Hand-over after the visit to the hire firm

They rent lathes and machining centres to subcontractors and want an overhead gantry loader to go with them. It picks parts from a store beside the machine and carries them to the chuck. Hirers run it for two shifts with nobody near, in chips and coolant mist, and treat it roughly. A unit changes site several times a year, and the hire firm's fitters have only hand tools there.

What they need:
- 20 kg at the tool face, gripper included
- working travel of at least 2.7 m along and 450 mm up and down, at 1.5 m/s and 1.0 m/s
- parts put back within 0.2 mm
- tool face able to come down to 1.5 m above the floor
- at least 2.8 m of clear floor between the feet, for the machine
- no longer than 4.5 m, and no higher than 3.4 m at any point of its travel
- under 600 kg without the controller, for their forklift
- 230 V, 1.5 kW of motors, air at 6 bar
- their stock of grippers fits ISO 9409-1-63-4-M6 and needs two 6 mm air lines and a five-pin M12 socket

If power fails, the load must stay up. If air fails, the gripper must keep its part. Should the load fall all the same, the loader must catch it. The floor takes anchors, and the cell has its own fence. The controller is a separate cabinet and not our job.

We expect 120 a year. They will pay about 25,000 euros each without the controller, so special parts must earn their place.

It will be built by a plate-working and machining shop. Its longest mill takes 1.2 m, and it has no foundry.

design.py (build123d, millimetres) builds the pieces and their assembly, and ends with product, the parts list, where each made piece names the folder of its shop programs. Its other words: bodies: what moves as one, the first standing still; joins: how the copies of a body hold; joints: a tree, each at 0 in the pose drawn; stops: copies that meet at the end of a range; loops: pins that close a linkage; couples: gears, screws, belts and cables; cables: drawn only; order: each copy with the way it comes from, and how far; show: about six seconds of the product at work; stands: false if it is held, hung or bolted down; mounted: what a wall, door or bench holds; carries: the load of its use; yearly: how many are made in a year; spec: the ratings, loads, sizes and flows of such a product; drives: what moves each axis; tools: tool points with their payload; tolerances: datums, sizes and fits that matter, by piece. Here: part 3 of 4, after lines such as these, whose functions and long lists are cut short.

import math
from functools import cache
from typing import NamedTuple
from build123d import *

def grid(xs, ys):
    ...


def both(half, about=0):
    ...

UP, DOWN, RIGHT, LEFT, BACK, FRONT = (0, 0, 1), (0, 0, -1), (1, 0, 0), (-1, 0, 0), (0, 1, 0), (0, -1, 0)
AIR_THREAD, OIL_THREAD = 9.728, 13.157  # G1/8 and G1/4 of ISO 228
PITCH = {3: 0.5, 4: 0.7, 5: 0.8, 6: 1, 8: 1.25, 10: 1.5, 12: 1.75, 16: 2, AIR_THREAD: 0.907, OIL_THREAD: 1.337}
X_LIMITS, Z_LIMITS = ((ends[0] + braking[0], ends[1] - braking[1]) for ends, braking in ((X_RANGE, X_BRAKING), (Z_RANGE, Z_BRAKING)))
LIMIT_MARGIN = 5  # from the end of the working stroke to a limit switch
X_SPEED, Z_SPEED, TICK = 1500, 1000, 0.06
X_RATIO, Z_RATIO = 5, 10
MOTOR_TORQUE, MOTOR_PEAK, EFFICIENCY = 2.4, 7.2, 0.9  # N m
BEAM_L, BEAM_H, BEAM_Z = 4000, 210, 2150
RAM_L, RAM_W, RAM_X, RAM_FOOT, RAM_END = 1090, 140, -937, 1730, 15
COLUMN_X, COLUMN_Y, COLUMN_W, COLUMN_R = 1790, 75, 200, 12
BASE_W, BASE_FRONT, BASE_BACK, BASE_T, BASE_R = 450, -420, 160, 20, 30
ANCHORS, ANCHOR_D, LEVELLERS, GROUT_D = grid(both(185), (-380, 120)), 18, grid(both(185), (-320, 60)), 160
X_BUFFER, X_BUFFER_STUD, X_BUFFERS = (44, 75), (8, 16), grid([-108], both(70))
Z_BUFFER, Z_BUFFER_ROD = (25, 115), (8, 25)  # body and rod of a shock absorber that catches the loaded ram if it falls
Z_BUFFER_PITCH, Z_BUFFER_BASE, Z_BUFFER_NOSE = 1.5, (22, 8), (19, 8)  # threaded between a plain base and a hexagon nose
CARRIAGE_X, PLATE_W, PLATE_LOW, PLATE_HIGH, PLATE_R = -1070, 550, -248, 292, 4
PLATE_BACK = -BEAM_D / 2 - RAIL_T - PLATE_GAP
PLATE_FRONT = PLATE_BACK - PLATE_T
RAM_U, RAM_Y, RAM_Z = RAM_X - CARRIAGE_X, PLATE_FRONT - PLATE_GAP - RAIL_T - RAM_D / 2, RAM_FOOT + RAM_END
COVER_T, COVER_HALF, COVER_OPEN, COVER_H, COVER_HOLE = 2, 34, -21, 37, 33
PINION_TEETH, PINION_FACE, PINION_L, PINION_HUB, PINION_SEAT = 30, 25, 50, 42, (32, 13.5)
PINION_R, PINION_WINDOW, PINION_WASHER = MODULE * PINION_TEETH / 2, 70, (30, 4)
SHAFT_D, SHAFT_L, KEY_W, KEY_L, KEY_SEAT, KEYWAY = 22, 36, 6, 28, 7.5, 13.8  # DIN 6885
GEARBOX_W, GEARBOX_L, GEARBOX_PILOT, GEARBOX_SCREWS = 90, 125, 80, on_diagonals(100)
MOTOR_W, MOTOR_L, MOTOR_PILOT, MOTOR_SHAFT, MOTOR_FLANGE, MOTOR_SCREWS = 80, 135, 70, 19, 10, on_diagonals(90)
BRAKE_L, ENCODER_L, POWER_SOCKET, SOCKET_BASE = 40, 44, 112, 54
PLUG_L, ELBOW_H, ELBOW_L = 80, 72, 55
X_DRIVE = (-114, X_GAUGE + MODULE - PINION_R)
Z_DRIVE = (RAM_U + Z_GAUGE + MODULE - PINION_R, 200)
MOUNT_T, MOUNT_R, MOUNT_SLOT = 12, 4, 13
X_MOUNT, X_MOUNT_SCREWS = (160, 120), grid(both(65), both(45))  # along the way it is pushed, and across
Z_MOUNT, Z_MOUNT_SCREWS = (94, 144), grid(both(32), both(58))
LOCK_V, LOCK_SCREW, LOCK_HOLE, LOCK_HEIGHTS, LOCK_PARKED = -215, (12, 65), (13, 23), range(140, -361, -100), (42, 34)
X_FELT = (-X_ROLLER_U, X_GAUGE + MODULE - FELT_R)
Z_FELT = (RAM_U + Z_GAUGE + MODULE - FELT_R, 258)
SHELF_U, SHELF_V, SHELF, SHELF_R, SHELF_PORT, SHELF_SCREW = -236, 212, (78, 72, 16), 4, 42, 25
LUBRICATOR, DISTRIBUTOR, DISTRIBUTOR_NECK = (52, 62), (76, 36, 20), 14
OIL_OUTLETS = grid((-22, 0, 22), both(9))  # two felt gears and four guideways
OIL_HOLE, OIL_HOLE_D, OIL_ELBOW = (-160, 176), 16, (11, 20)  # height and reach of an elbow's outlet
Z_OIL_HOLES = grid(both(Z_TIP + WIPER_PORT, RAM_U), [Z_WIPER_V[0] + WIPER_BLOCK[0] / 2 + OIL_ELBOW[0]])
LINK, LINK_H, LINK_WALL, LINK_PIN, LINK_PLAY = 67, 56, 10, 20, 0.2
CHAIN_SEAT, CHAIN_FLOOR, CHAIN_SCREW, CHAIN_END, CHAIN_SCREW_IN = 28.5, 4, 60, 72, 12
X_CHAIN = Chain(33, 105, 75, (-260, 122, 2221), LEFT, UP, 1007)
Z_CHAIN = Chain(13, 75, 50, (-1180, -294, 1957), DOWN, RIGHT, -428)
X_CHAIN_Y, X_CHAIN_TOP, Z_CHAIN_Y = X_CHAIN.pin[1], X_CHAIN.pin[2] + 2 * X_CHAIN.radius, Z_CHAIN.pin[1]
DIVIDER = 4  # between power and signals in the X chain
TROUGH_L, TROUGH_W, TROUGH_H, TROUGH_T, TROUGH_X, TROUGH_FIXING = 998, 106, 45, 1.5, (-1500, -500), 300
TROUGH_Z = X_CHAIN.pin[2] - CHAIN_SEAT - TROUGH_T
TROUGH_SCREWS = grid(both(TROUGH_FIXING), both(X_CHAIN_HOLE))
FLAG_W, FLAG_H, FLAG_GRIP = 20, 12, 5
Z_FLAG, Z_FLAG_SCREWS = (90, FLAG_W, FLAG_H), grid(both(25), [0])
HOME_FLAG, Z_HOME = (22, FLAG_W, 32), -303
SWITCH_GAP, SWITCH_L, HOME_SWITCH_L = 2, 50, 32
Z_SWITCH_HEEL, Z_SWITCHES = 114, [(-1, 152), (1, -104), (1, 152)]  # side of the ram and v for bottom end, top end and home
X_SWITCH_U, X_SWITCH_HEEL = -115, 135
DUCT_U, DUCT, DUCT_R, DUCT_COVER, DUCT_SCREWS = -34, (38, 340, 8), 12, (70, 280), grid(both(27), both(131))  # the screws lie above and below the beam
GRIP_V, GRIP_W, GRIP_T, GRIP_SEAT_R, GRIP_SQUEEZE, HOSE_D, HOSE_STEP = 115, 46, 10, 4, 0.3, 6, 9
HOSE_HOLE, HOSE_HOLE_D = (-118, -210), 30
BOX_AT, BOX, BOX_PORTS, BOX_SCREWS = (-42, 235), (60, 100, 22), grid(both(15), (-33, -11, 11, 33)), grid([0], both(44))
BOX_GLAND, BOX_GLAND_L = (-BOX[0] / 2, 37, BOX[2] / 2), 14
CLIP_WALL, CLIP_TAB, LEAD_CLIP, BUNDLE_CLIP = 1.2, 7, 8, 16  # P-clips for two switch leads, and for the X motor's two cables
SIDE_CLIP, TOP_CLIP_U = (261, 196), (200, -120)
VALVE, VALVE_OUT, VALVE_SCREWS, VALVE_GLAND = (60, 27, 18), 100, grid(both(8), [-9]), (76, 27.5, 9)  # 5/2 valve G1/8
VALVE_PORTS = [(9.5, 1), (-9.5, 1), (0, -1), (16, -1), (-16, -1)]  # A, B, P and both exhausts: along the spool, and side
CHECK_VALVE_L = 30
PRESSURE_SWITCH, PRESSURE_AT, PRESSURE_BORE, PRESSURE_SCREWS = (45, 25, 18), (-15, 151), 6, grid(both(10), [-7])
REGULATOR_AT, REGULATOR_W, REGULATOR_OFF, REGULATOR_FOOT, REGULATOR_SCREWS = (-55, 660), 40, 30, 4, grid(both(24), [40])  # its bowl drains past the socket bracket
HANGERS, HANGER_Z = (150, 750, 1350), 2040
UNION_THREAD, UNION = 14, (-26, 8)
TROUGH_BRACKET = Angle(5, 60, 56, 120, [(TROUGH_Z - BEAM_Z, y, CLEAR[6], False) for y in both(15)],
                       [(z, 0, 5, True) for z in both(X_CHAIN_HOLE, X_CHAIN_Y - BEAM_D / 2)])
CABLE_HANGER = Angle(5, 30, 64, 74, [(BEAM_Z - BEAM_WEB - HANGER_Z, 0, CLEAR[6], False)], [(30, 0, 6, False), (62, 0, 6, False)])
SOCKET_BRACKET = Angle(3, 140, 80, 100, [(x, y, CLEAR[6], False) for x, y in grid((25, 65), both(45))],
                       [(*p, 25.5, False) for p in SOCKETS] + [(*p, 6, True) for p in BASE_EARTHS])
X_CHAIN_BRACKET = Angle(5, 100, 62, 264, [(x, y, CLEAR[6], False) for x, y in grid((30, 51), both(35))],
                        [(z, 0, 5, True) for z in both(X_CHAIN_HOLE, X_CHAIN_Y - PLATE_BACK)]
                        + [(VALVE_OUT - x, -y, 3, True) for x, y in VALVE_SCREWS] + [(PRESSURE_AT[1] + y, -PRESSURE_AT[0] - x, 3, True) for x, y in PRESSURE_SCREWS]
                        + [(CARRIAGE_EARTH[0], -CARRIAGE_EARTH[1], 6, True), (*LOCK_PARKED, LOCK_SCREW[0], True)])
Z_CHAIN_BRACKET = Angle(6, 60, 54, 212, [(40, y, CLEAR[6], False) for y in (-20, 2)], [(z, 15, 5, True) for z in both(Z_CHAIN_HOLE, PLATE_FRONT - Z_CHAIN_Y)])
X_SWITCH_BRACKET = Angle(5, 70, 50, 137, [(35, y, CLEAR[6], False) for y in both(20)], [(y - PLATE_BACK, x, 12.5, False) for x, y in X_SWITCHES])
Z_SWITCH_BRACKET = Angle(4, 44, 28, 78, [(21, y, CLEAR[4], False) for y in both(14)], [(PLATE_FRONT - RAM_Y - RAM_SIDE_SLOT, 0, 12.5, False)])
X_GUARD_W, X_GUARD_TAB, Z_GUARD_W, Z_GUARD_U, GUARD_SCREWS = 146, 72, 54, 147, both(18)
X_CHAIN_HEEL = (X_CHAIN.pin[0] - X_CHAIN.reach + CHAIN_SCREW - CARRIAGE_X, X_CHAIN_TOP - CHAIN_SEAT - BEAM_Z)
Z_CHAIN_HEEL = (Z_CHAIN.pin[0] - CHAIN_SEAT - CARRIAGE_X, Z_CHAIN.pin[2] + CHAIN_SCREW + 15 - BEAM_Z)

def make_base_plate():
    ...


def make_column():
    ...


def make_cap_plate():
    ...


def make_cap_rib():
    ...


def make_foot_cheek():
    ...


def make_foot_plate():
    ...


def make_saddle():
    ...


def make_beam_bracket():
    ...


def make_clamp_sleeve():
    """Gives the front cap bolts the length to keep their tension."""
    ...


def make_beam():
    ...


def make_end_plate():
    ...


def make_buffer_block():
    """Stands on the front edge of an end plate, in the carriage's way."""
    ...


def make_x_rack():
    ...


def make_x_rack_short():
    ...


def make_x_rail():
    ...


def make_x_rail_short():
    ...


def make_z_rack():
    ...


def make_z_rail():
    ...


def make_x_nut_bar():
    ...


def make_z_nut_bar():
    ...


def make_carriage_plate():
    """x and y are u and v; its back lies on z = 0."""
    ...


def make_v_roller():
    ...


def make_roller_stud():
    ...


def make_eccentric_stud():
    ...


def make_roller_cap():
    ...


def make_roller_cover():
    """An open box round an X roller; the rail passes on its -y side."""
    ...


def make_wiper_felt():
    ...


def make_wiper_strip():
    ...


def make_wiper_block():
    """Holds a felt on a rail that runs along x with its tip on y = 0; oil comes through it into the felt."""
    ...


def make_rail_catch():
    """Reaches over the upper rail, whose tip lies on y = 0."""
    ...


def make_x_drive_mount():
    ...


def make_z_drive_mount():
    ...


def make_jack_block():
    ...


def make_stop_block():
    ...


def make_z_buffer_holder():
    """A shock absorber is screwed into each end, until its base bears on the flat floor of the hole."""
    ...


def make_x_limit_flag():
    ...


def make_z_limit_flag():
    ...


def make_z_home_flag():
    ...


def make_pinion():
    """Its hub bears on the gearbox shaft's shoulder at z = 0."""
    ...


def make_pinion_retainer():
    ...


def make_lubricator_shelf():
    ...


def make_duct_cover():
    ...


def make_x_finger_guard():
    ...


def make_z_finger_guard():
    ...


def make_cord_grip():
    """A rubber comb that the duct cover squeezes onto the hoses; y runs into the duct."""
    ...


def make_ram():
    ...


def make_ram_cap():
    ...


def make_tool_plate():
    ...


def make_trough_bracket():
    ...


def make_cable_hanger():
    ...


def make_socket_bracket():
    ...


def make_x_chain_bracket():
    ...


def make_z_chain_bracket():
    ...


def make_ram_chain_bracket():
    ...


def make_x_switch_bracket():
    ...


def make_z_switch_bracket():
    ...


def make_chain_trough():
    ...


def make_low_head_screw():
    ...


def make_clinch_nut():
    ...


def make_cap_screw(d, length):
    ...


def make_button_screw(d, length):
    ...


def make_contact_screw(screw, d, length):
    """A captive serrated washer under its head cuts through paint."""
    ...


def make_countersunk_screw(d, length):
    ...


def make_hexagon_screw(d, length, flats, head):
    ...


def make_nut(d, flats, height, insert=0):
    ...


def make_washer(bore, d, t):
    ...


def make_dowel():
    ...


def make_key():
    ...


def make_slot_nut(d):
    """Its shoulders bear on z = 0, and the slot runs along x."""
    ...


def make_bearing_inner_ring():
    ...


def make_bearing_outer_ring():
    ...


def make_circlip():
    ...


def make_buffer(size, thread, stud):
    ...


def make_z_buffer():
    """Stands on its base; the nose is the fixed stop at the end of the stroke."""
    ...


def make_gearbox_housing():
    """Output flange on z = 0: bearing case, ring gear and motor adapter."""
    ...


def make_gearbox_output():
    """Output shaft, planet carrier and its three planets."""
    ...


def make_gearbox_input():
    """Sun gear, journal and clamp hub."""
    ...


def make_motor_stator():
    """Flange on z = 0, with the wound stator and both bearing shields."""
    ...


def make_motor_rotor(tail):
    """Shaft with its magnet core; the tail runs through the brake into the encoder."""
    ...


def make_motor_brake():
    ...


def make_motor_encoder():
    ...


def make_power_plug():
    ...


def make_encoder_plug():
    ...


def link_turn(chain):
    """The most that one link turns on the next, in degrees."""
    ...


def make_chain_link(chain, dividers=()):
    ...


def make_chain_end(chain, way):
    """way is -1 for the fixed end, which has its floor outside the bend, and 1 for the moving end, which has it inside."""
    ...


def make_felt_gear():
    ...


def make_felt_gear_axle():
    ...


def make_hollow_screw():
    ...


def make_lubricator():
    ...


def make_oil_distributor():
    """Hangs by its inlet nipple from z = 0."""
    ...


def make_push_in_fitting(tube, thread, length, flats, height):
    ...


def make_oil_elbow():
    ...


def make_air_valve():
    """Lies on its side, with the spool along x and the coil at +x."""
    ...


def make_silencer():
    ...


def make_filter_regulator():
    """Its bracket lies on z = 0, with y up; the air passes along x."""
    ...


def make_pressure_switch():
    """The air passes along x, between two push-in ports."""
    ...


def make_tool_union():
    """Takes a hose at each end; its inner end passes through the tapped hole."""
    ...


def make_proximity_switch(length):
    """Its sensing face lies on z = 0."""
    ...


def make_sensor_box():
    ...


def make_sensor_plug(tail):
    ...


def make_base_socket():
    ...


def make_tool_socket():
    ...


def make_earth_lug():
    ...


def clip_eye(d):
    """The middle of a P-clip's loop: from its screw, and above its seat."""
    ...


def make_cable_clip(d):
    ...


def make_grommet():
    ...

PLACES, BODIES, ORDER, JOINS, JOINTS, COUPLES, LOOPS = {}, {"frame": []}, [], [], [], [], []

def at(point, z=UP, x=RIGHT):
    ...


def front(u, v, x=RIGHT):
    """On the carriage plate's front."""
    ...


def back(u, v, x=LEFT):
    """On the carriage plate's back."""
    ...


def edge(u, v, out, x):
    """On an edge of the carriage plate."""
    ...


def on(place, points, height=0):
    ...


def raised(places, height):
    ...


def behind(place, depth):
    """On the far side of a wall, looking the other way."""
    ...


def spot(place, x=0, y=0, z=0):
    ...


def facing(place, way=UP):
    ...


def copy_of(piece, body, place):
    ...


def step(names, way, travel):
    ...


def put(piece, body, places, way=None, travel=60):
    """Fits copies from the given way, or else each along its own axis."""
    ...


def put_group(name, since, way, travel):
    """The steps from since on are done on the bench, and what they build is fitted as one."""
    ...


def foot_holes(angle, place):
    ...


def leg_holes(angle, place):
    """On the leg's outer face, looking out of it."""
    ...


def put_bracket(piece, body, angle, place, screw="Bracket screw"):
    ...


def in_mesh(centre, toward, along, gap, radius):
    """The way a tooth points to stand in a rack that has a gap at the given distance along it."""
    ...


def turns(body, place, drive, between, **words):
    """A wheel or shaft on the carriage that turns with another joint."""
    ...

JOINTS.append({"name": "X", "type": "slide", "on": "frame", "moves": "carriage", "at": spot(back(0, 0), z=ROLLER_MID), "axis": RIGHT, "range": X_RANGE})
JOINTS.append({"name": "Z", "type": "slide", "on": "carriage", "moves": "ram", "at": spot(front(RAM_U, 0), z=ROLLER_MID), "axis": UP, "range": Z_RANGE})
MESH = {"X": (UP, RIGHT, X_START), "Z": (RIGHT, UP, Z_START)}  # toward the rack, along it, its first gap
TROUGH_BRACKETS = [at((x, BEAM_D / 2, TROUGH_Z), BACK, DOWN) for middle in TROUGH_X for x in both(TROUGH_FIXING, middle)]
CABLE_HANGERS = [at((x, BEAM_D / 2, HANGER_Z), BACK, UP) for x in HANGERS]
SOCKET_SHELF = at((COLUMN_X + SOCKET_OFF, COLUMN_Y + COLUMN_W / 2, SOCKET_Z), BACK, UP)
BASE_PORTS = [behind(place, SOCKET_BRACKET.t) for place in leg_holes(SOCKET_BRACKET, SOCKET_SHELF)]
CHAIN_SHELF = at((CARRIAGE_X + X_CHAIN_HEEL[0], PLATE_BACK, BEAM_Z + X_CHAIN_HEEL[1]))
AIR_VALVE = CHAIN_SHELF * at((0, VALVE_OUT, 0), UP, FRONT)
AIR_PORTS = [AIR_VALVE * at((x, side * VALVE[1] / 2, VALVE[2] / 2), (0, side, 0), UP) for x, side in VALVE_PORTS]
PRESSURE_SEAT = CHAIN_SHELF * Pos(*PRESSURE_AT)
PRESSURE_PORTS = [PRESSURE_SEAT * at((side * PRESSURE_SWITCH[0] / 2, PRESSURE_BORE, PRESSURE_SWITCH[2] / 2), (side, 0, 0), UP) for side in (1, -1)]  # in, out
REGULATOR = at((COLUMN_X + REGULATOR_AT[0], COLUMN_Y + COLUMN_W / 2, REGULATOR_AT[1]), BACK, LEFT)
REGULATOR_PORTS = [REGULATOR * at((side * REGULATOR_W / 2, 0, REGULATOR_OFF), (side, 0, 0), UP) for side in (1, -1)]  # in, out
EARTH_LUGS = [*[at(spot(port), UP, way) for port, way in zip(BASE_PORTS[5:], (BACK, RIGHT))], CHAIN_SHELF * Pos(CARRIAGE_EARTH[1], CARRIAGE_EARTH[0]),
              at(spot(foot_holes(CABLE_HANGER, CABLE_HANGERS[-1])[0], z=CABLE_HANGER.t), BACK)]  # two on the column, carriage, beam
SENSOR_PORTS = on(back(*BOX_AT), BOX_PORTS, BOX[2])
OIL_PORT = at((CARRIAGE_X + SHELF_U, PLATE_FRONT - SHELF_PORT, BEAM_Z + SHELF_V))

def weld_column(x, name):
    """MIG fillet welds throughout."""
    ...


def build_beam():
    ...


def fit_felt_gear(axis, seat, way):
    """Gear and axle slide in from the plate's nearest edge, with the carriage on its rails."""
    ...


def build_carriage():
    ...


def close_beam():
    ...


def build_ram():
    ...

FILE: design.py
def fit_drive(axis, seat, screws, ratio, brake, sockets):
    """Gearbox, mount and pinion go into mesh as one; the motor follows, with its sockets the given way."""
    since, out, shaft, rotor = len(ORDER), facing(seat), f"{axis} pinion", f"{axis} rotor"
    tooth = in_mesh(spot(seat), *MESH[axis], PINION_R)
    gearbox, hub = seat * Pos(0, 0, MOUNT_T), at(spot(seat), facing(seat, DOWN), tooth)
    _, output, sun = step([copy_of(f"{axis} gearbox housing", "carriage", gearbox), copy_of(f"{axis} gearbox output", shaft, at(spot(gearbox), out, tooth)),
                           copy_of(f"{axis} gearbox input", rotor, gearbox)], out, 60)
    put(f"{axis} drive mount", "carriage", [seat], facing(hub))
    put("Flange screw", "carriage", on(behind(seat, 0), GEARBOX_SCREWS, -6.5))
    put("Key", shaft, [hub * at((KEY_SEAT, 0, SHAFT_L / 2), RIGHT, UP)], travel=10)
    pinion, = put("Pinion", shaft, [hub])
    put("Pinion retainer", shaft, raised([hub], PINION_L - PINION_SEAT[1]))
    put("Pinion screw", shaft, raised([hub], PINION_L - PINION_SEAT[1] + PINION_WASHER[1]))
    put_group(f"{axis} drive", since, out, 80)
    put("Mount washer", "carriage", on(gearbox, screws))
    put("Mount screw", "carriage", on(gearbox, screws, 1.6))
    motor = at(spot(gearbox, z=GEARBOX_L), out, Vector(sockets).cross(Vector(out)))
    encoder = motor * Pos(0, 0, MOTOR_L + brake)
    parts = [copy_of(f"{axis} motor rotor", rotor, motor), copy_of(f"{axis} motor stator", "carriage", motor), copy_of(f"{axis} motor encoder", "carriage", encoder)]
    step(parts + ([copy_of(f"{axis} motor brake", "carriage", motor * Pos(0, 0, MOTOR_L))] if brake else []), out, 60)
    put("Flange screw", "carriage", on(motor, MOTOR_SCREWS, MOTOR_FLANGE))
    put("Power plug", "carriage", [motor * at((0, SOCKET_BASE, POWER_SOCKET), BACK)], travel=20)
    put("Encoder plug", "carriage", [encoder * at((0, SOCKET_BASE, ENCODER_L / 2), BACK, LEFT if brake else RIGHT)], travel=20)
    JOINS.append([parts[0], sun, "clamp"])  # by the slit hub's own screw, reached through the housing and left undrawn
    turns(shaft, gearbox, axis, [pinion, f"{axis} rack-1"], ratio=-math.degrees(1 / PINION_R))  # on X it meshes with all four lengths; one is named
    turns(rotor, motor, shaft, [sun, output], ratio=ratio, unit=True)


def fit_oil():
    fit_felt_gear("X", back(*X_FELT, UP), LEFT)
    fit_felt_gear("Z", front(*Z_FELT, LEFT), UP)
    for piece, guard in [*[("X finger guard", edge(side * PLATE_W / 2, 0, (side, 0, 0), (0, 0, -side))) for side in both(1)], ("Z finger guard", edge(Z_GUARD_U, PLATE_HIGH, UP, LEFT))]:
        put(piece, "carriage", [guard])
        put("Cover screw", "carriage", on(guard, grid(GUARD_SCREWS, [0]), COVER_T))
    shelf = OIL_PORT * Pos(0, SHELF_PORT)
    since = len(ORDER)
    put("Lubricator shelf", "carriage", [shelf])
    put("Oil distributor", "carriage", [OIL_PORT], DOWN)
    put("Oil fitting", "carriage", on(behind(OIL_PORT, DISTRIBUTOR_NECK + DISTRIBUTOR[2]), OIL_OUTLETS))
    put_group("oil shelf", since, FRONT, 40)
    put("Block screw", "carriage", [back(u, SHELF_V + SHELF[2] / 2) for u in both(SHELF_SCREW, SHELF_U)])
    put("Lubricator", "carriage", raised([OIL_PORT], SHELF[2]))


def fit_switches(piece, angle, place, reach, screw, switch="Proximity switch"):
    """Switches stand out of the bracket's leg by reach, between two nuts."""
    since, holes = len(ORDER), leg_holes(angle, place)
    bracket, = put(piece, "carriage", [place])
    put(switch, "carriage", [behind(hole, -reach) for hole in holes])
    put("Switch nut", "carriage", holes + [behind(hole, angle.t) for hole in holes])
    put_group(bracket.lower(), since, facing(place), 40)
    put(screw, "carriage", raised(foot_holes(angle, place), angle.t), travel=20)


def fit_services():
    fit_switches("X switch bracket", X_SWITCH_BRACKET, back(X_SWITCH_U, X_SWITCH_HEEL, UP), X_SWITCH_HEEL - BEAM_H / 2 - FLAG_H - SWITCH_GAP, "Bracket screw")
    for (side, v), (switch, flag) in zip(Z_SWITCHES, [("Proximity switch", Z_FLAG)] * 2 + [("Z home switch", HOME_FLAG)]):
        fit_switches("Z switch bracket", Z_SWITCH_BRACKET, front(RAM_U + side * Z_SWITCH_HEEL, v, (side, 0, 0)), Z_SWITCH_HEEL - RAM_W / 2 - flag[2] - SWITCH_GAP, "Cover screw", switch)
    clips = [front(*SIDE_CLIP), *[edge(u, PLATE_HIGH, UP, BACK) for u in TOP_CLIP_U]]
    put("Cable clip", "carriage", clips[:2], travel=20)
    put("Bundle clip", "carriage", clips[2:], travel=20)
    put("Cover screw", "carriage", raised(clips, 2 * CLIP_WALL), travel=20)
    put_bracket("X chain bracket", "carriage", X_CHAIN_BRACKET, back(*X_CHAIN_HEEL, DOWN), "Earth screw")
    put_bracket("Z chain bracket", "carriage", Z_CHAIN_BRACKET, front(*Z_CHAIN_HEEL, LEFT))
    put("Air valve", "carriage", [AIR_VALVE])
    put("Valve screw", "carriage", on(AIR_VALVE, VALVE_SCREWS, VALVE[2]))
    put("Air fitting", "carriage", AIR_PORTS[:2], travel=20)
    put("Check valve", "carriage", AIR_PORTS[2:3], travel=20)
    put("Silencer", "carriage", AIR_PORTS[3:], travel=20)
    put("Pressure switch", "carriage", [PRESSURE_SEAT])
    put("Valve screw", "carriage", on(PRESSURE_SEAT, PRESSURE_SCREWS, PRESSURE_SWITCH[2]))
    put("Ram locking screw", "carriage", [CHAIN_SHELF * Pos(-LOCK_PARKED[1], LOCK_PARKED[0])], travel=70)  # parked finger-tight
    put("Sensor box", "carriage", [back(*BOX_AT)], travel=30)
    put("Box screw", "carriage", on(back(*BOX_AT), BOX_SCREWS, BOX[2]))
    put("Sensor plug", "carriage", SENSOR_PORTS[:4] + SENSOR_PORTS[5:], travel=20)
    put("Twin sensor plug", "carriage", SENSOR_PORTS[4:5], travel=20)
    for place in TROUGH_BRACKETS:
        put_bracket("Trough bracket", "frame", TROUGH_BRACKET, place, "Earth screw")
    troughs = [at((x, X_CHAIN_Y, TROUGH_Z)) for x in TROUGH_X]
    put("Chain trough", "frame", troughs, BACK, 130)
    put("Trough screw", "frame", [place for trough in troughs for place in on(trough, TROUGH_SCREWS, TROUGH_T)][:-2])
    for place in CABLE_HANGERS[:-1]:
        put_bracket("Cable hanger", "frame", CABLE_HANGER, place, "Earth screw")
    put("Cable hanger", "frame", CABLE_HANGERS[-1:])  # its screw takes the beam's earth lug
    put_bracket("Socket bracket", "frame", SOCKET_BRACKET, SOCKET_SHELF, "Earth screw")
    for piece, ports in (("Power socket", BASE_PORTS[:2]), ("Signal socket", BASE_PORTS[2:4]), ("Control socket", BASE_PORTS[4:5])):
        put(piece, "frame", ports)
        put("Socket nut", "frame", [behind(port, SOCKET_BRACKET.t) for port in ports])
    for body, lug, sheet in zip(("frame", "frame", "carriage", "frame"), EARTH_LUGS, (SOCKET_BRACKET, SOCKET_BRACKET, X_CHAIN_BRACKET, None)):
        put("Earth lug", body, [lug])
        put("Earth screw", body, raised([lug], 1))
        if sheet:
            put("Earth nut", body, [behind(lug, sheet.t)], travel=20)
    put("Filter regulator", "frame", [REGULATOR])
    put("Bracket screw", "frame", on(REGULATOR, REGULATOR_SCREWS, REGULATOR_FOOT))
    put("Supply fitting", "frame", REGULATOR_PORTS, travel=20)


def root_of(function, low, high):
    for _ in range(36):
        middle = (low + high) / 2
        low, high = (middle, high) if function(middle) < 0 else (low, middle)
    return low


@cache
def chain_pins(chain, travel):
    """The pins in the chain's own plane: out along the first run, round a half circle and back to the moving end."""
    def lay(run):
        def path(s):
            turn = min(max((s - run) / chain.radius, 0), math.pi)
            return (min(s, run) + chain.radius * math.sin(turn) - max(s - run - math.pi * chain.radius, 0), chain.radius * (1 - math.cos(turn)))
        marks = [0]
        for _ in range(chain.links):
            last = path(marks[-1])
            marks.append(root_of(lambda s: math.dist(path(s), last) - LINK, marks[-1] + LINK, marks[-1] + 1.1 * LINK))
        return [path(s) for s in marks]
    return lay(root_of(lambda run: lay(run)[-1][0] - chain.reach + travel, 0, chain.links * LINK - math.pi * chain.radius))


def chain_headings(chain, travel):
    pins = chain_pins(chain, travel)
    return [math.degrees(math.atan2(abs(b[1] - a[1]), b[0] - a[0])) for a, b in zip(pins, pins[1:])]


def chain_turns(chain, travel):
    headings = chain_headings(chain, travel)
    return [b - a for a, b in zip([0] + headings, headings)]


def fit_chain(axis, chain, fixed, moving):
    plane = at(chain.pin, Vector(chain.heading).cross(Vector(chain.inward)), chain.heading)
    *links, end = [plane * Pos(*pin) * Rot(Z=heading) for pin, heading in zip(chain_pins(chain, 0), chain_headings(chain, 0) + [180])]
    for piece, body, place, side in (("fixed end", fixed, plane, -1), ("moving end", moving, end, 1)):
        screws = [place * at((side * CHAIN_SCREW, side * (CHAIN_SEAT - CHAIN_FLOOR), z), (0, -side, 0)) for z in both(chain.inside / 2 - CHAIN_SCREW_IN)]
        put(f"{axis} chain {piece}", body, [place], facing(screws[0]), 30)
        put("Chain screw", body, screws, travel=30)
    last = fixed
    for k, (link, turn) in enumerate(zip(links, chain_turns(chain, 0)), 1):
        body = f"{axis} chain {k}"
        ORDER.append({"put": [copy_of(f"{axis} chain link", body, link)], "in_place": "opened"})  # its cheeks spring open over the pins
        JOINTS.append({"name": body, "type": "hinge", "on": last, "moves": body, "at": spot(link), "axis": facing(plane),
                       "range": [round(-turn - 0.2, 1), round(link_turn(chain) - turn + 1, 1)], "limp": True})  # the moulded stops that end this range are left undrawn
        last = body
    LOOPS.append({"between": [last, moving], "at": spot(end), "axis": facing(plane)})


weld_column(-COLUMN_X, "left column")
weld_column(COLUMN_X, "right column")
build_beam()
build_carriage()
close_beam()
build_ram()
fit_drive("X", front(*X_DRIVE, UP), X_MOUNT_SCREWS, X_RATIO, 0, UP)
fit_drive("Z", back(*Z_DRIVE, RIGHT), Z_MOUNT_SCREWS, Z_RATIO, BRAKE_L, LEFT)
fit_oil()
fit_services()
fit_chain("X", X_CHAIN, "frame", "carriage")
fit_chain("Z", Z_CHAIN, "carriage", "ram")


# ---------------------------------------------------------------- Cables and hoses

def cable(d, finish, *runs):
    """A run is (body, point, ...). A point is (x, y, z), or (x, y, z, heading) where the heading matters."""
    stops = [(body, point) for body, *points in runs for point in points]
    spots = [Vector(*point[:3]) for _, point in stops]
    headings = [Vector(point[3]) if point[3:] else (spots[k + 1] - spots[k]).normalized() + (spots[k] - spots[k - 1]).normalized() for k, (_, point) in enumerate(stops)]
    return {"d": d, "finish": finish, "through": [[body, list(point[:3]), [round(c, 3) for c in heading.normalized()]] for (body, point), heading in zip(stops, headings)]}


def out_of(place, z):
    return (*spot(place, z=z), facing(place))

def into(place, z):
    return (*spot(place, z=z), facing(place, DOWN))


def side_entry(place, height):
    return place * at((0, 0, height), RIGHT, UP)


def through_chain(axis, lane):
    return [(f"{axis} chain {k}", (*spot(link, LINK / 2, 0, lane), facing(link, RIGHT))) for k, link in enumerate(PLACES[f"{axis} chain link"], 1)]


def riser(k):
    """Strand k of the bundle: up the right column, over its saddle and along the hangers."""
    a, b = 11 * (k % 3 - 1), 11 * (k // 3)
    hung = [(x + ahead, 100 + a, HANGER_Z + rise + b, LEFT) for x in HANGERS[::-1] for ahead, rise in ((300, -18), (0, 11))][1:]
    return [(1978 + b, 205 + a, 740, UP), (1984 + b, 190 + a, 1400, UP), (2010 + b, 232 + a, 1990, UP), (1955, 210 + a, 2078 + b),
            (1780, 144 + a, 2052 + b, LEFT), (1580, 144 + a, 2052 + b, LEFT), *hung]


def from_base(k, d, finish, lane, start, *tail):
    """From the right column through the X chain to the carriage."""
    y = X_CHAIN_Y + lane
    return cable(d, finish, ("frame", *start, *riser(k), (-20, y, 2204, LEFT), (-170, y, X_CHAIN.pin[2], LEFT)),
                 *through_chain("X", lane), ("carriage", (-1190, y, X_CHAIN_TOP, RIGHT), *tail))


def in_duct(lane):
    """Down the duct in the carriage plate, in lane 0 to 3, and out of its lower end."""
    x = CARRIAGE_X + DUCT_U + HOSE_STEP * (lane - 1.5)
    return [(x, -97, 2290, DOWN), (x, -97, 2012, DOWN), (x, -89, 1980, DOWN)]


def to_tool(k, finish, head, *tail):
    """Strand k (-1, 0 or 1): down the duct, flat along the plate's back to clear the columns, through the Z chain and down inside the ram."""
    duct, (x, _, z), y = in_duct(k + 2), spot(front(*HOSE_HOLE), y=-8 * k), Z_CHAIN_Y + 7 * k
    inlet = PLACES["Grommet"][0] * Rot(Z=-120 * (k + 1)) * Pos(4, 0)
    return cable(HOSE_D, finish,
                 ("carriage", *head, (duct[0][0], -73, 2314, FRONT), *duct, (x + 40, -84, z - k, LEFT), (x + 22, -84, z, LEFT), (x, -106, z, FRONT), (x, -125, z, FRONT),
                  (x, -185 - 7 * k, 2000, (0, -1, 2)), (x, Z_CHAIN_Y + 40, 2064 - 7 * k, FRONT), (Z_CHAIN.pin[0], y, 2020, DOWN)),
                 *through_chain("Z", -7 * k),
                 ("ram", (-1030, y, 2445, UP), (-1042, -250, 2492 - 7 * k, BACK), into(inlet, 4), into(inlet, -10), *tail))


def in_clip(clip, d, off, way):
    reach, height = clip_eye(d)
    return (*spot(clip, reach + off, 0, height), way)


def to_box(port, off=0):
    return into(SENSOR_PORTS[port] * Pos(0, off), 32)


def z_switch_lead(k, tail, port, *between):
    """Up the plate's right edge, in front of the X buffers, and along its top."""
    y = PLATE_FRONT - clip_eye(LEAD_CLIP)[1] + 2 - 4 * k
    return cable(4, SHEATH, ("carriage", tail, (-785, -160, tail[2], BACK), *between, (-798, y, 2340, UP), (-798, y, 2422, UP), (-822, y, 2446, LEFT),
                             in_clip(PLACES["Cable clip"][1], LEAD_CLIP, 2 - 4 * k, LEFT), (-1030, y + 26, 2447, LEFT), (-1062 - 5 * k, -25, 2440, BACK), (-1080, -6, 2428 - 12 * k), to_box(port)))


def x_switch_lead(k, port, off=0):
    switch = PLACES["Proximity switch"][k]
    x, _, z = spot(SENSOR_PORTS[port], y=off)
    return cable(4, SHEATH, ("carriage", out_of(switch, SWITCH_L), (x - 20, switch.position.Y / 2 + 6, z), to_box(port, off)))


def oil_tube(outlet, across, up, elbow, *between):
    """From the distributor through the plate, at its place in the bundle, and along the plate's back."""
    fitting, (x, _, z) = PLACES["Oil fitting"][outlet], spot(front(*OIL_HOLE), across, up)
    start, bend = out_of(fitting, 16), 20 - up
    return cable(4, OIL_TUBE, ("carriage", start, (start[0] + bend, start[1], start[2] - bend, RIGHT), (x, PLATE_FRONT, z, BACK), (x, PLATE_BACK, z, BACK),
                               (x + 19 - across, PLATE_BACK + 19 - across, z, RIGHT), *between, into(OIL_ELBOWS[elbow], OIL_ELBOW[1])))


SHEATH, HOSE, OIL_TUBE, EARTH = "black rubber", "black plastic", "white plastic", "green plastic"
POWER_PLUGS, ENCODER_PLUGS = PLACES["Power plug"], [side_entry(plug, ELBOW_H) for plug in PLACES["Encoder plug"]]
OIL_ELBOWS, LUG_BARRELS = [side_entry(elbow, OIL_ELBOW[0]) for elbow in PLACES["Oil elbow"]], [side_entry(lug, 3) for lug in EARTH_LUGS]
# The ties that hold the strands to each other, to the hangers and to the chains' combs are left undrawn
CABLES = [
    from_base(0, 9, SHEATH, -31, [out_of(BASE_PORTS[0], 50)], (-1100, 10, 2464, FRONT), (-1100, -42, 2464, FRONT), (-1140, -85, 2456, LEFT),
              in_clip(PLACES["Bundle clip"][0], BUNDLE_CLIP, 3.5, LEFT), (-1250, -86, 2455, LEFT), (-1295, -135, 2457, FRONT), (-1258, -255, 2428),
              (-1208, -342, 2392), into(POWER_PLUGS[0], PLUG_L)),  # X motor
    from_base(1, 10, SHEATH, -20, [out_of(BASE_PORTS[1], 50)], (-1142, 102, 2432), into(POWER_PLUGS[1], PLUG_L)),  # Z motor and brake
    from_base(3, 7, SHEATH, 21, [out_of(BASE_PORTS[2], 50)], (-1090, 50, 2464, FRONT), (-1090, -42, 2464, FRONT), (-1140, -94, 2456, LEFT),
              in_clip(PLACES["Bundle clip"][0], BUNDLE_CLIP, -4.5, LEFT), (-1250, -95, 2453, LEFT), (-1285, -135, 2452, FRONT), (-1228, -255, 2390),
              (-1135, -325, 2342), (-1102, -380, 2330, FRONT), into(ENCODER_PLUGS[0], ELBOW_L)),  # X encoder
    from_base(4, 7, SHEATH, 30, [out_of(BASE_PORTS[3], 50)], (-1090, 210, 2455), into(ENCODER_PLUGS[1], ELBOW_L)),  # Z encoder
    from_base(5, 8, SHEATH, 11, [out_of(BASE_PORTS[4], 50)], (-1034, 10, 2424, FRONT), (-1034, -50, 2422, FRONT), into(back(*BOX_AT) * at(BOX_GLAND, LEFT, UP), BOX_GLAND_L)),  # switches and valve
    from_base(2, 8, HOSE, -3, [out_of(REGULATOR_PORTS[1], 18)], (-1161, 88, 2420), into(PRESSURE_PORTS[0], -3)),  # air
    cable(8, HOSE, ("carriage", out_of(PRESSURE_PORTS[1], -3), (-1282, 34, 2412, FRONT), into(AIR_PORTS[2], CHECK_VALVE_L - 3))),
    from_base(6, 5, EARTH, -11, [out_of(LUG_BARRELS[0], 22), (1765, 284, 455, UP)], (-1146, 104, 2445, RIGHT), (-1123, 94, 2424), into(LUG_BARRELS[2], 22)),  # earth of the carriage
    cable(5, EARTH, ("frame", out_of(LUG_BARRELS[1], 22), *riser(7)[:6], into(LUG_BARRELS[3], 22))),  # earth of the beam
    *[to_tool(k - 1, HOSE, [out_of(port, 18), (-1138, port.position.Y, 2382, DOWN)], (-965 - 10 * k, -208 - 6 * k, 2450, DOWN), (-905 - 8 * k, -210 + 12 * k, 2100, DOWN),
              out_of(PLACES["Tool union"][k], UNION[0] + 3)) for k, port in enumerate(AIR_PORTS[:2])],
    to_tool(1, SHEATH, [out_of(SENSOR_PORTS[0], 32), (-1094, -21, 2333, DOWN), (-1091, -40, 2314, FRONT)], (-975, -202, 2450, DOWN), (-985, -222, 2100, DOWN),
            out_of(PLACES["Tool socket"][0], -RAM_END - 12)),
    z_switch_lead(0, out_of(PLACES["Z home switch"][0], HOME_SWITCH_L), 3),
    z_switch_lead(1, out_of(PLACES["Proximity switch"][4], SWITCH_L), 2, (-798, -137, 2084, UP), (-798, -137, 2245, UP)),  # Z top end
    x_switch_lead(0, 4, -2.2), x_switch_lead(1, 1), x_switch_lead(2, 4, 2.2),
    cable(4, SHEATH, ("carriage", out_of(PLACES["Proximity switch"][3], SWITCH_L), (-1086, -178, 2318, UP), (-1076, -124, 2428, UP), (-1078, -102, 2448, BACK),
                      (-1112, -30, 2446, BACK), (-1120, -14, 2432), to_box(7))),  # Z bottom end
    cable(4, SHEATH, ("carriage", (*spot(AIR_VALVE, *VALVE_GLAND), FRONT), (-1165, -86, 2417), (-1150, -70, 2422, BACK), (-1150, -34, 2422, BACK), (-1138, -18, 2409), to_box(6))),  # valve coil
    cable(4, SHEATH, ("carriage", (*spot(PRESSURE_SEAT, PRESSURE_SWITCH[0] / 2, -PRESSURE_BORE, PRESSURE_SWITCH[2] / 2), RIGHT), (-1155, 48, 2412, RIGHT),
                      (-1122, 15, 2392), to_box(5))),  # pressure switch
    cable(4, OIL_TUBE, ("carriage", out_of(PLACES["Oil fitting"][0], 16), into(OIL_ELBOWS[4], OIL_ELBOW[1]))),  # X felt gear
    oil_tube(4, -2.2, 2.2, 5, (-1075, -73, 2328, RIGHT), (-1020, -63, 2370), (-965, -63, 2408, RIGHT)),  # Z felt gear
    oil_tube(2, -2.2, -2.2, 0, (-1036, -72, 2324, RIGHT)),  # X rack
    oil_tube(1, 2, -4.5, 1, (-1148, -78, 2321, RIGHT), *in_duct(0), (-1142, -74, 1960, LEFT), (-1166, -72, 1984, UP)),  # X rail
    oil_tube(3, 2, 0, 2, (-1075, -77, 2326, RIGHT), (-1046, -78, 2338, (3, 0, 1)), into(back(*Z_OIL_HOLES[0]), 0)),  # Z rail
    oil_tube(5, 2, 4.5, 3, (-1080, -77, 2330.5, RIGHT), (-1022, -70, 2385), (-960, -68, 2430, RIGHT), (-895, -70, 2430, RIGHT), (-858, -72, 2380, (1, 0, -3)),
             into(back(*Z_OIL_HOLES[1]), 0)),  # Z rack
]


# ---------------------------------------------------------------- Show

def stroke(axis, chain, start, end, speed):
    count, steps = math.ceil(math.pi / 2 * abs(end - start) / speed / TICK), []
    for k in range(1, count + 1):
        travel = round(start + (end - start) * (1 - math.cos(math.pi * k / count)) / 2, 2)
        turns = {f"{axis} chain {n}": round(now - drawn, 4) for n, (now, drawn) in enumerate(zip(chain_turns(chain, travel), chain_turns(chain, 0)), 1)}
        steps.append({"move": {axis: travel, **turns}, "seconds": TICK, "steady": True})
    return steps


STORE, MACHINE, LOW, HIGH = (end - side * LIMIT_MARGIN for ends in (X_LIMITS, Z_LIMITS) for end, side in zip(ends, both(1)))
SHOW = (stroke("X", X_CHAIN, 0, STORE, X_SPEED) + stroke("Z", Z_CHAIN, 0, LOW, Z_SPEED) + stroke("Z", Z_CHAIN, LOW, HIGH, Z_SPEED)
        + stroke("X", X_CHAIN, STORE, MACHINE, X_SPEED) + stroke("Z", Z_CHAIN, HIGH, LOW, Z_SPEED) + stroke("Z", Z_CHAIN, LOW, 0, Z_SPEED))


def copies(piece, shape):
    return [place * shape for place in PLACES[piece]]


if __name__ == "__main__":
    assembly = Compound(children=[
        *copies("Base plate", make_base_plate()),  # Base plate
        *copies("Column", make_column()),  # Column
        *copies("Cap plate", make_cap_plate()),  # Cap plate
        *copies("Cap rib", make_cap_rib()),  # Cap rib
        *copies("Foot cheek", make_foot_cheek()),  # Foot cheek
        *copies("Foot plate", make_foot_plate()),  # Foot plate
        *copies("Saddle", make_saddle()),  # Saddle
        *copies("Beam bracket", make_beam_bracket()),  # Beam bracket
        *copies("Clamp sleeve", make_clamp_sleeve()),  # Clamp sleeve
        *copies("Beam", make_beam()),  # Beam
        *copies("End plate", make_end_plate()),  # End plate
        *copies("Buffer block", make_buffer_block()),  # Buffer block
        *copies("X rack", make_x_rack()),  # X rack
        *copies("X rack short", make_x_rack_short()),  # X rack short
        *copies("X rail", make_x_rail()),  # X rail
        *copies("X rail short", make_x_rail_short()),  # X rail short
        *copies("Z rack", make_z_rack()),  # Z rack
        *copies("Z rail", make_z_rail()),  # Z rail
        *copies("X nut bar", make_x_nut_bar()),  # X nut bar
        *copies("Z nut bar", make_z_nut_bar()),  # Z nut bar
        *copies("Carriage plate", make_carriage_plate()),  # Carriage plate
        *copies("V roller", make_v_roller()),  # V roller
        *copies("Roller stud", make_roller_stud()),  # Roller stud
        *copies("Eccentric stud", make_eccentric_stud()),  # Eccentric stud
        *copies("Roller cap", make_roller_cap()),  # Roller cap
        *copies("Roller cover", make_roller_cover()),  # Roller cover
        *copies("Wiper felt", make_wiper_felt()),  # Wiper felt
        *copies("Wiper strip", make_wiper_strip()),  # Wiper strip
        *copies("Wiper block", make_wiper_block()),  # Wiper block
        *copies("Rail catch", make_rail_catch()),  # Rail catch
        *copies("X drive mount", make_x_drive_mount()),  # X drive mount
        *copies("Z drive mount", make_z_drive_mount()),  # Z drive mount
        *copies("Jack block", make_jack_block()),  # Jack block
        *copies("Pinion", make_pinion()),  # Pinion
        *copies("Pinion retainer", make_pinion_retainer()),  # Pinion retainer
        *copies("Stop block", make_stop_block()),  # Stop block
        *copies("X limit flag", make_x_limit_flag()),  # X limit flag
        *copies("Z limit flag", make_z_limit_flag()),  # Z limit flag
        *copies("Z home flag", make_z_home_flag()),  # Z home flag
        *copies("Lubricator shelf", make_lubricator_shelf()),  # Lubricator shelf
        *copies("Duct cover", make_duct_cover()),  # Duct cover
        *copies("Cord grip", make_cord_grip()),  # Cord grip
        *copies("Ram", make_ram()),  # Ram
        *copies("Ram cap", make_ram_cap()),  # Ram cap
        *copies("Tool plate", make_tool_plate()),  # Tool plate
        *copies("Chain trough", make_chain_trough()),  # Chain trough
        *copies("Trough bracket", make_trough_bracket()),  # Trough bracket
        *copies("Cable hanger", make_cable_hanger()),  # Cable hanger
        *copies("Socket bracket", make_socket_bracket()),  # Socket bracket
        *copies("X chain bracket", make_x_chain_bracket()),  # X chain bracket
        *copies("Z chain bracket", make_z_chain_bracket()),  # Z chain bracket
        *copies("Ram chain bracket", make_ram_chain_bracket()),  # Ram chain bracket
        *copies("X switch bracket", make_x_switch_bracket()),  # X switch bracket
        *copies("Z switch bracket", make_z_switch_bracket()),  # Z switch bracket
        *copies("X finger guard", make_x_finger_guard()),  # X finger guard
        *copies("Z finger guard", make_z_finger_guard()),  # Z finger guard
        *copies("Z buffer holder", make_z_buffer_holder()),  # Z buffer holder
        *copies("Rail screw", make_cap_screw(8, 30)),  # Rail screw
        *copies("Mount screw", make_cap_screw(8, 30)),  # Mount screw
        *copies("Saddle screw", make_cap_screw(8, 25)),  # Saddle screw
        *copies("Pinion screw", make_cap_screw(8, 25)),  # Pinion screw
        *copies("Buffer block screw", make_cap_screw(8, 80)),  # Buffer block screw
        *copies("Ram locking screw", make_hexagon_screw(*LOCK_SCREW, 18, 7.5)),  # Ram locking screw
        *copies("Jack screw", make_hexagon_screw(8, 40, 13, 5.3)),  # Jack screw
        *copies("Core screw", make_low_head_screw()),  # Core screw
        *copies("Cap bolt", make_cap_screw(16, 50)),  # Cap bolt
        *copies("Clamp bolt", make_cap_screw(16, 110)),  # Clamp bolt
        *copies("Bracket screw", make_cap_screw(6, 16)),  # Bracket screw
        *copies("Earth screw", make_contact_screw(make_cap_screw, 6, 16)),  # Earth screw
        *copies("Flange screw", make_cap_screw(6, 20)),  # Flange screw
        *copies("Block screw", make_cap_screw(6, 30)),  # Block screw
        *copies("Chain screw", make_cap_screw(5, 12)),  # Chain screw
        *copies("Box screw", make_cap_screw(4, 30)),  # Box screw
        *copies("Wiper screw", make_cap_screw(4, 25)),  # Wiper screw
        *copies("Valve screw", make_cap_screw(3, 25)),  # Valve screw
        *copies("Cover screw", make_button_screw(4, 10)),  # Cover screw
        *copies("Trough screw", make_contact_screw(make_button_screw, 5, 8)),  # Trough screw
        *copies("Roller cap screw", make_countersunk_screw(6, 16)),  # Roller cap screw
        *copies("Levelling screw", make_hexagon_screw(16, 50, 24, 10)),  # Levelling screw
        *copies("Levelling nut", make_nut(16, 24, 14.8)),  # Levelling nut
        *copies("Stud locknut", make_nut(12, 18, 10.8, 3.6)),  # Stud locknut
        *copies("Jack nut", make_nut(8, 13, 4)),  # Jack nut
        *copies("Switch nut", make_nut(12, 18, 6)),  # Switch nut
        *copies("Earth nut", make_nut(6, 10, 5.2, 1.8)),  # Earth nut
        *copies("Clinch nut", make_clinch_nut()),  # Clinch nut
        *copies("Cap washer", make_washer(17, 30, 3)),  # Cap washer
        *copies("Stud washer", make_washer(13, 24, 2.5)),  # Stud washer
        *copies("Mount washer", make_washer(8.4, 16, 1.6)),  # Mount washer
        *copies("Dowel", make_dowel()),  # Dowel
        *copies("Slot nut M6", make_slot_nut(6)),  # Slot nut M6
        *copies("Slot nut M8", make_slot_nut(8)),  # Slot nut M8
        *copies("Earthing slot nut", make_slot_nut(6)),  # Earthing slot nut
        *copies("Key", make_key()),  # Key
        *copies("Circlip", make_circlip()),  # Circlip
        *copies("Bearing inner ring", make_bearing_inner_ring()),  # Bearing inner ring
        *copies("Bearing outer ring", make_bearing_outer_ring()),  # Bearing outer ring
        *copies("X buffer", make_buffer(X_BUFFER, *X_BUFFER_STUD)),  # X buffer
        *copies("Z buffer", make_z_buffer()),  # Z buffer
        *copies("X gearbox housing", make_gearbox_housing()),  # X gearbox housing
        *copies("X gearbox output", make_gearbox_output()),  # X gearbox output
        *copies("X gearbox input", make_gearbox_input()),  # X gearbox input
        *copies("X motor stator", make_motor_stator()),  # X motor stator
        *copies("X motor rotor", make_motor_rotor(0)),  # X motor rotor
        *copies("X motor encoder", make_motor_encoder()),  # X motor encoder
        *copies("Z gearbox housing", make_gearbox_housing()),  # Z gearbox housing
        *copies("Z gearbox output", make_gearbox_output()),  # Z gearbox output
        *copies("Z gearbox input", make_gearbox_input()),  # Z gearbox input
        *copies("Z motor stator", make_motor_stator()),  # Z motor stator
        *copies("Z motor rotor", make_motor_rotor(BRAKE_L)),  # Z motor rotor
        *copies("Z motor brake", make_motor_brake()),  # Z motor brake
        *copies("Z motor encoder", make_motor_encoder()),  # Z motor encoder
        *copies("Power plug", make_power_plug()),  # Power plug
        *copies("Encoder plug", make_encoder_plug()),  # Encoder plug
        *copies("X chain link", make_chain_link(X_CHAIN, [DIVIDER])),  # X chain link
        *copies("X chain fixed end", make_chain_end(X_CHAIN, -1)),  # X chain fixed end
        *copies("X chain moving end", make_chain_end(X_CHAIN, 1)),  # X chain moving end
        *copies("Z chain link", make_chain_link(Z_CHAIN)),  # Z chain link
        *copies("Z chain fixed end", make_chain_end(Z_CHAIN, -1)),  # Z chain fixed end
        *copies("Z chain moving end", make_chain_end(Z_CHAIN, 1)),  # Z chain moving end
        *copies("Felt gear", make_felt_gear()),  # Felt gear
        *copies("Felt gear axle", make_felt_gear_axle()),  # Felt gear axle
        *copies("Hollow screw", make_hollow_screw()),  # Hollow screw
        *copies("Lubricator", make_lubricator()),  # Lubricator
        *copies("Oil distributor", make_oil_distributor()),  # Oil distributor
        *copies("Oil fitting", make_push_in_fitting(4, 6, 5, 10, 16.7)),  # Oil fitting
        *copies("Oil elbow", make_oil_elbow()),  # Oil elbow
        *copies("Air fitting", make_push_in_fitting(6, AIR_THREAD, 6, 13, 19)),  # Air fitting
        *copies("Supply fitting", make_push_in_fitting(8, AIR_THREAD, 6, 14, 21)),  # Supply fitting
        *copies("Filter regulator", make_filter_regulator()),  # Filter regulator
        *copies("Pressure switch", make_pressure_switch()),  # Pressure switch
        *copies("Check valve", make_push_in_fitting(8, AIR_THREAD, 6, 14, CHECK_VALVE_L)),  # Check valve
        *copies("Tool union", make_tool_union()),  # Tool union
        *copies("Silencer", make_silencer()),  # Silencer
        *copies("Air valve", make_air_valve()),  # Air valve
        *copies("Proximity switch", make_proximity_switch(SWITCH_L)),  # Proximity switch
        *copies("Z home switch", make_proximity_switch(HOME_SWITCH_L)),  # Z home switch
        *copies("Sensor box", make_sensor_box()),  # Sensor box
        *copies("Sensor plug", make_sensor_plug(9)),  # Sensor plug
        *copies("Twin sensor plug", make_sensor_plug(12)),  # Twin sensor plug
        *copies("Tool socket", make_tool_socket()),  # Tool socket
        *copies("Power socket", make_base_socket()),  # Power socket
        *copies("Signal socket", make_base_socket()),  # Signal socket
        *copies("Control socket", make_base_socket()),  # Control socket
        *copies("Socket nut", make_nut(25, 30, 4)),  # Socket nut
        *copies("Earth lug", make_earth_lug()),  # Earth lug
        *copies("Cable clip", make_cable_clip(LEAD_CLIP)),  # Cable clip
        *copies("Bundle clip", make_cable_clip(BUNDLE_CLIP)),  # Bundle clip
        *copies("Grommet", make_grommet()),  # Grommet
    ])


def made(folder, material, finish):
    return {"folder": folder, "material": material, "finish": finish}


def bought(name, material, finish, grams, *threads, **words):
    return {"bought": name, "material": material, "finish": finish, "grams": grams, "threads": list(threads), **words}


def thread(male, d, start, end, pitch=0, at=(0, 0)):
    return {"male": male, "d": d, "pitch": pitch or PITCH[d], "from": [*at, start], "to": [*at, end]}


def stop_buffer(size, stud, rating, grams):
    name = "stop buffer {} x {}, polyurethane, {}, steel stud M{} x {}".format(*size, rating, *stud)
    return bought(name, "polyurethane", "black plastic", grams, thread(True, stud[0], 0, -stud[1]))


def socket_thread(height):
    return {"male": True, "d": 23, "pitch": 1, "from": [0, SOCKET_BASE, height], "to": [0, SOCKET_BASE + 12, height]}


def close_holes(points, height, position):
    return [{"at": [*point, height], "size": "H7", "position": position} for point in points]


def flow(medium, bar, inlet, outlet, bore):
    return {"of": medium, "bar": bar, "in": inlet, "out": outlet, "bore": bore}


STEEL, SHEET, C45, PLATE, PROFILE = "mild steel S235", "steel DC01", "steel C45", "aluminium 6061-T6", "aluminium 6063-T6"
WHITE, SILVER, BLACK, ZINC = "#e9eaea paint", "anodised aluminium", "blackened steel", "zinc steel"
BEARING = "double-row angular contact ball bearing 3002-2RS, 15 x 32 x 13"
X_MOTOR = "AC servo motor, flange 80, 230 V 750 W, 2.4 N m, 3000 rpm (5000 at most), IP65, multi-turn absolute encoder"
Z_MOTOR = X_MOTOR + ", spring brake 4.5 N m 24 V"
X_GEARBOX, Z_GEARBOX = (f"planetary gearbox, size 90, {ratio} to 1, 100 N m, 5 arcmin, sealed, clamp hub 19" for ratio in (X_RATIO, Z_RATIO))
X_CARRIER, Z_CARRIER = (f"energy chain 39 x {chain.inside}, pitch {LINK}, R {chain.radius}, {chain.links} snap-open links with end brackets and tie combs" for chain in (X_CHAIN, Z_CHAIN))
OILER = "felt lubricating gear, module 2, 20 teeth, on a drilled axle"
GEARBOX_THREADS = [thread(False, 6, 0, 17, at=p) for p in GEARBOX_SCREWS] + [thread(False, 6, GEARBOX_L, GEARBOX_L - 14, at=p) for p in MOTOR_SCREWS]
VALVE_THREADS = [{"male": False, "d": AIR_THREAD, "pitch": PITCH[AIR_THREAD], "from": [x, side * VALVE[1] / 2, VALVE[2] / 2], "to": [x, side * (VALVE[1] / 2 - 8), VALVE[2] / 2]}
                 for x, side in VALVE_PORTS]
REGULATOR_THREADS = [{"male": False, "d": AIR_THREAD, "pitch": PITCH[AIR_THREAD], "from": [side * REGULATOR_W / 2, 0, REGULATOR_OFF], "to": [side * (REGULATOR_W / 2 - 8), 0, REGULATOR_OFF]}
                     for side in both(1)]
NEWTONS = EFFICIENCY * 1000 / PINION_R  # at the rack, for each N m at the gearbox's output

product = {
    "name": "Overhead gantry loader, two axes",
    "yearly": 120,
    "pieces": {
        "Base plate": {**made("base_plate", STEEL, WHITE), "threads": [thread(False, 16, 0, BASE_T, at=p) for p in LEVELLERS]},
        "Column": made("column", STEEL, WHITE),
        "Cap plate": made("cap_plate", STEEL, WHITE),
        "Cap rib": made("cap_rib", STEEL, WHITE),
        "Foot cheek": made("foot_cheek", STEEL, WHITE),
        "Foot plate": made("foot_plate", STEEL, WHITE),
        "Saddle": made("saddle", PLATE, SILVER),
        "Beam bracket": made("beam_bracket", PROFILE, SILVER),
        "Clamp sleeve": made("clamp_sleeve", C45, BLACK),
        "Beam": made("beam", PROFILE, SILVER),  # too long for any mill here, it comes anodised from the extruder with its rail seats and upper shoulder milled
        "End plate": made("end_plate", PLATE, SILVER),
        "Buffer block": made("buffer_block", PLATE, SILVER),
        "X rack": made("x_rack", C45, BLACK),  # the X racks and rails are black from phosphating
        "X rack short": made("x_rack_short", C45, BLACK),
        "X rail": made("x_rail", C45, BLACK),
        "X rail short": made("x_rail_short", C45, BLACK),
        "Z rack": made("z_rack", C45, "bright steel"),
        "Z rail": made("z_rail", C45, "bright steel"),
        "X nut bar": made("x_nut_bar", STEEL, ZINC),
        "Z nut bar": made("z_nut_bar", STEEL, ZINC),
        "Carriage plate": made("carriage_plate", PLATE, SILVER),
        "V roller": made("v_roller", "bearing steel 100Cr6", "bright steel"),
        "Roller stud": made("roller_stud", "alloy steel 42CrMo4", BLACK),
        "Eccentric stud": made("eccentric_stud", "alloy steel 42CrMo4", BLACK),
        "Roller cap": made("roller_cap", C45, ZINC),
        "Roller cover": made("roller_cover", SHEET, ZINC),
        "Wiper felt": made("wiper_felt", "felt", "grey felt"),
        "Wiper strip": made("wiper_strip", SHEET, ZINC),
        "Wiper block": made("wiper_block", STEEL, ZINC),
        "Rail catch": made("rail_catch", C45, BLACK),
        "X drive mount": made("x_drive_mount", PLATE, SILVER),
        "Z drive mount": made("z_drive_mount", PLATE, SILVER),
        "Jack block": made("jack_block", PLATE, SILVER),
        "Pinion": made("pinion", "case-hardening steel 16MnCr5", "bright steel"),
        "Pinion retainer": made("pinion_retainer", C45, BLACK),
        "Stop block": made("stop_block", C45, BLACK),
        "X limit flag": made("x_limit_flag", STEEL, ZINC),
        "Z limit flag": made("z_limit_flag", STEEL, ZINC),
        "Z home flag": made("z_home_flag", STEEL, ZINC),
        "Lubricator shelf": made("lubricator_shelf", PLATE, SILVER),
        "Duct cover": made("duct_cover", SHEET, ZINC),
        "Cord grip": made("cord_grip", "rubber NBR", "black rubber"),
        "Ram": made("ram", PROFILE, SILVER),
        "Ram cap": made("ram_cap", PLATE, SILVER),
        "Tool plate": made("tool_plate", PLATE, SILVER),
        "Chain trough": made("chain_trough", SHEET, WHITE),
        "Trough bracket": made("trough_bracket", STEEL, WHITE),
        "Cable hanger": made("cable_hanger", STEEL, WHITE),
        "Socket bracket": made("socket_bracket", STEEL, WHITE),
        "X chain bracket": made("x_chain_bracket", STEEL, WHITE),
        "Z chain bracket": made("z_chain_bracket", STEEL, WHITE),
        "Ram chain bracket": made("ram_chain_bracket", STEEL, WHITE),
        "X switch bracket": made("x_switch_bracket", STEEL, WHITE),
        "Z switch bracket": made("z_switch_bracket", STEEL, WHITE),
        "X finger guard": made("x_finger_guard", SHEET, WHITE),
        "Z finger guard": made("z_finger_guard", SHEET, WHITE),
        "Z buffer holder": made("z_buffer_holder", C45, BLACK),
        "Rail screw": {"bought": "ISO4762 M8x30", "finish": BLACK},
        "Mount screw": {"bought": "ISO4762 M8x30", "finish": BLACK},
        "Saddle screw": {"bought": "ISO4762 M8x25 with thread lock", "finish": BLACK},
        "Pinion screw": {"bought": "ISO4762 M8x25 with thread lock", "finish": BLACK},
        "Buffer block screw": {"bought": "ISO4762 M8x80", "finish": BLACK},
        "Ram locking screw": {"bought": "ISO4017 M{}x{}".format(*LOCK_SCREW)},
        "Jack screw": {"bought": "ISO4017 M8x40", "finish": BLACK},
        "Core screw": bought("low head socket screw DIN 7984 M10 x 30, 8.8, with thread lock", "steel", BLACK, 22, thread(True, 10, -4, -30)),
        "Cap bolt": {"bought": "ISO4762 M16x50", "finish": BLACK},
        "Clamp bolt": {"bought": "ISO4762 M16x110", "finish": BLACK},
        "Bracket screw": {"bought": "ISO4762 M6x16 with thread lock", "finish": BLACK},
        "Earth screw": bought("earthing screw M6 x 16, socket head, 8.8, zinc plated, with captive serrated lock washer", "steel", ZINC, 6, thread(True, 6, 0, -15.3)),
        "Flange screw": {"bought": "ISO4762 M6x20 with thread lock", "finish": BLACK},
        "Block screw": {"bought": "ISO4762 M6x30", "finish": BLACK},
        "Chain screw": {"bought": "ISO4762 M5x12 with thread lock", "finish": BLACK},
        "Box screw": {"bought": "ISO4762 M4x30", "finish": BLACK},
        "Wiper screw": {"bought": "ISO4762 M4x25", "finish": BLACK},
        "Valve screw": {"bought": "ISO4762 M3x25", "finish": BLACK},
        "Cover screw": {"bought": "ISO7380 M4x10 with thread lock"},
        "Trough screw": bought("earthing screw M5 x 8, button head, 8.8, zinc plated, with captive serrated lock washer", "steel", ZINC, 2.3, thread(True, 5, 0, -7.3)),
        "Roller cap screw": {"bought": "ISO10642 M6x16 with thread lock"},
        "Levelling screw": {"bought": "ISO4017 M16x50"},
        "Levelling nut": {"bought": "ISO4032 M16"},
        "Stud locknut": {"bought": "ISO7040 M12"},
        "Jack nut": {"bought": "ISO4035 M8", "finish": BLACK},
        "Switch nut": {"bought": "ISO4035 M12x1"},
        "Earth nut": {"bought": "ISO7040 M6"},
        "Clinch nut": {"bought": "CLINCH M4"},
        "Cap washer": {"bought": "ISO7089 M16"},
        "Stud washer": {"bought": "ISO7089 M12"},
        "Mount washer": {"bought": "ISO7089 M8"},
        "Dowel": bought("hardened dowel pin 6 m6 x 30, steel, ISO 8734", "hardened steel, 60 HRC", "ground steel", 6.7),
        "Slot nut M6": bought("T-slot nut for profile, slot 8, M6, slide-in, steel", "mild steel", ZINC, 13, thread(False, 6, 1.2, -6.4)),
        "Slot nut M8": bought("T-slot nut for profile, slot 8, M8, slide-in, steel", "mild steel", ZINC, 13, thread(False, 8, 1.2, -6.4)),
        "Earthing slot nut": bought("T-slot nut for profile, slot 8, M6, slide-in, steel, with teeth that cut through the anodising", "mild steel", ZINC, 13, thread(False, 6, 1.2, -6.4)),
        "Key": bought("parallel key DIN6885 A 6 x 6 x 28, steel C45", C45, "bright steel", 7.6),
        "Circlip": bought("bore circlip DIN 472 32 x 1.2, groove 33.7 x 1.3", "spring steel", BLACK, 2.3, flexible=True),
        "Bearing inner ring": bought(BEARING, "bearing steel 100Cr6", "bright steel", 14),
        "Bearing outer ring": bought(BEARING, "bearing steel 100Cr6", "dark grey steel", 30),
        "X buffer": stop_buffer(X_BUFFER, X_BUFFER_STUD, "90 J in 30 mm, 9 kN at most", 130),
        "Z buffer": bought("hydraulic shock absorber M25 x 1.5, stroke 25 mm, self-compensating, 210 J a stroke, 350 J in an emergency stop, with thread lock", "steel", BLACK, 310,
                           thread(True, Z_BUFFER[0], Z_BUFFER[1] - Z_BUFFER_NOSE[1], Z_BUFFER_BASE[1], Z_BUFFER_PITCH)),
        "X gearbox housing": bought(X_GEARBOX, "steel", "#55585c paint", 2300, *GEARBOX_THREADS),
        "X gearbox output": bought(X_GEARBOX, "steel", "bright steel", 1100, thread(False, 8, -MOUNT_T - SHAFT_L, 23 - MOUNT_T - SHAFT_L)),
        "X gearbox input": bought(X_GEARBOX, "steel", "bright steel", 300),
        "X motor stator": bought(X_MOTOR, "aluminium, steel and copper", "black paint", 1900, socket_thread(POWER_SOCKET)),
        "X motor rotor": bought(X_MOTOR, "steel", "bright steel", 1200),
        "X motor encoder": bought(X_MOTOR, "aluminium", "black paint", 200, socket_thread(ENCODER_L / 2)),
        "Z gearbox housing": bought(Z_GEARBOX, "steel", "#55585c paint", 2300, *GEARBOX_THREADS),
        "Z gearbox output": bought(Z_GEARBOX, "steel", "bright steel", 1100, thread(False, 8, -MOUNT_T - SHAFT_L, 23 - MOUNT_T - SHAFT_L)),
        "Z gearbox input": bought(Z_GEARBOX, "steel", "bright steel", 300),
        "Z motor stator": bought(Z_MOTOR, "aluminium, steel and copper", "black paint", 1900, socket_thread(POWER_SOCKET)),
        "Z motor rotor": bought(Z_MOTOR, "steel", "bright steel", 1200),
        "Z motor brake": bought(Z_MOTOR, "steel", "black paint", 800),
        "Z motor encoder": bought(Z_MOTOR, "aluminium", "black paint", 200, socket_thread(ENCODER_L / 2)),
        "Power plug": bought("M23 power plug, keyed, 6 pins, 630 V 28 A", "zinc", "black paint", 130, thread(False, 23, 0, 13, 1)),
        "Encoder plug": bought("M23 signal plug, keyed, angled, 12 pins, 160 V 7 A", "zinc", "black paint", 140, thread(False, 23, 0, 13, 1)),
        "X chain link": bought(X_CARRIER, "PA6-GF30", "black plastic", 105),
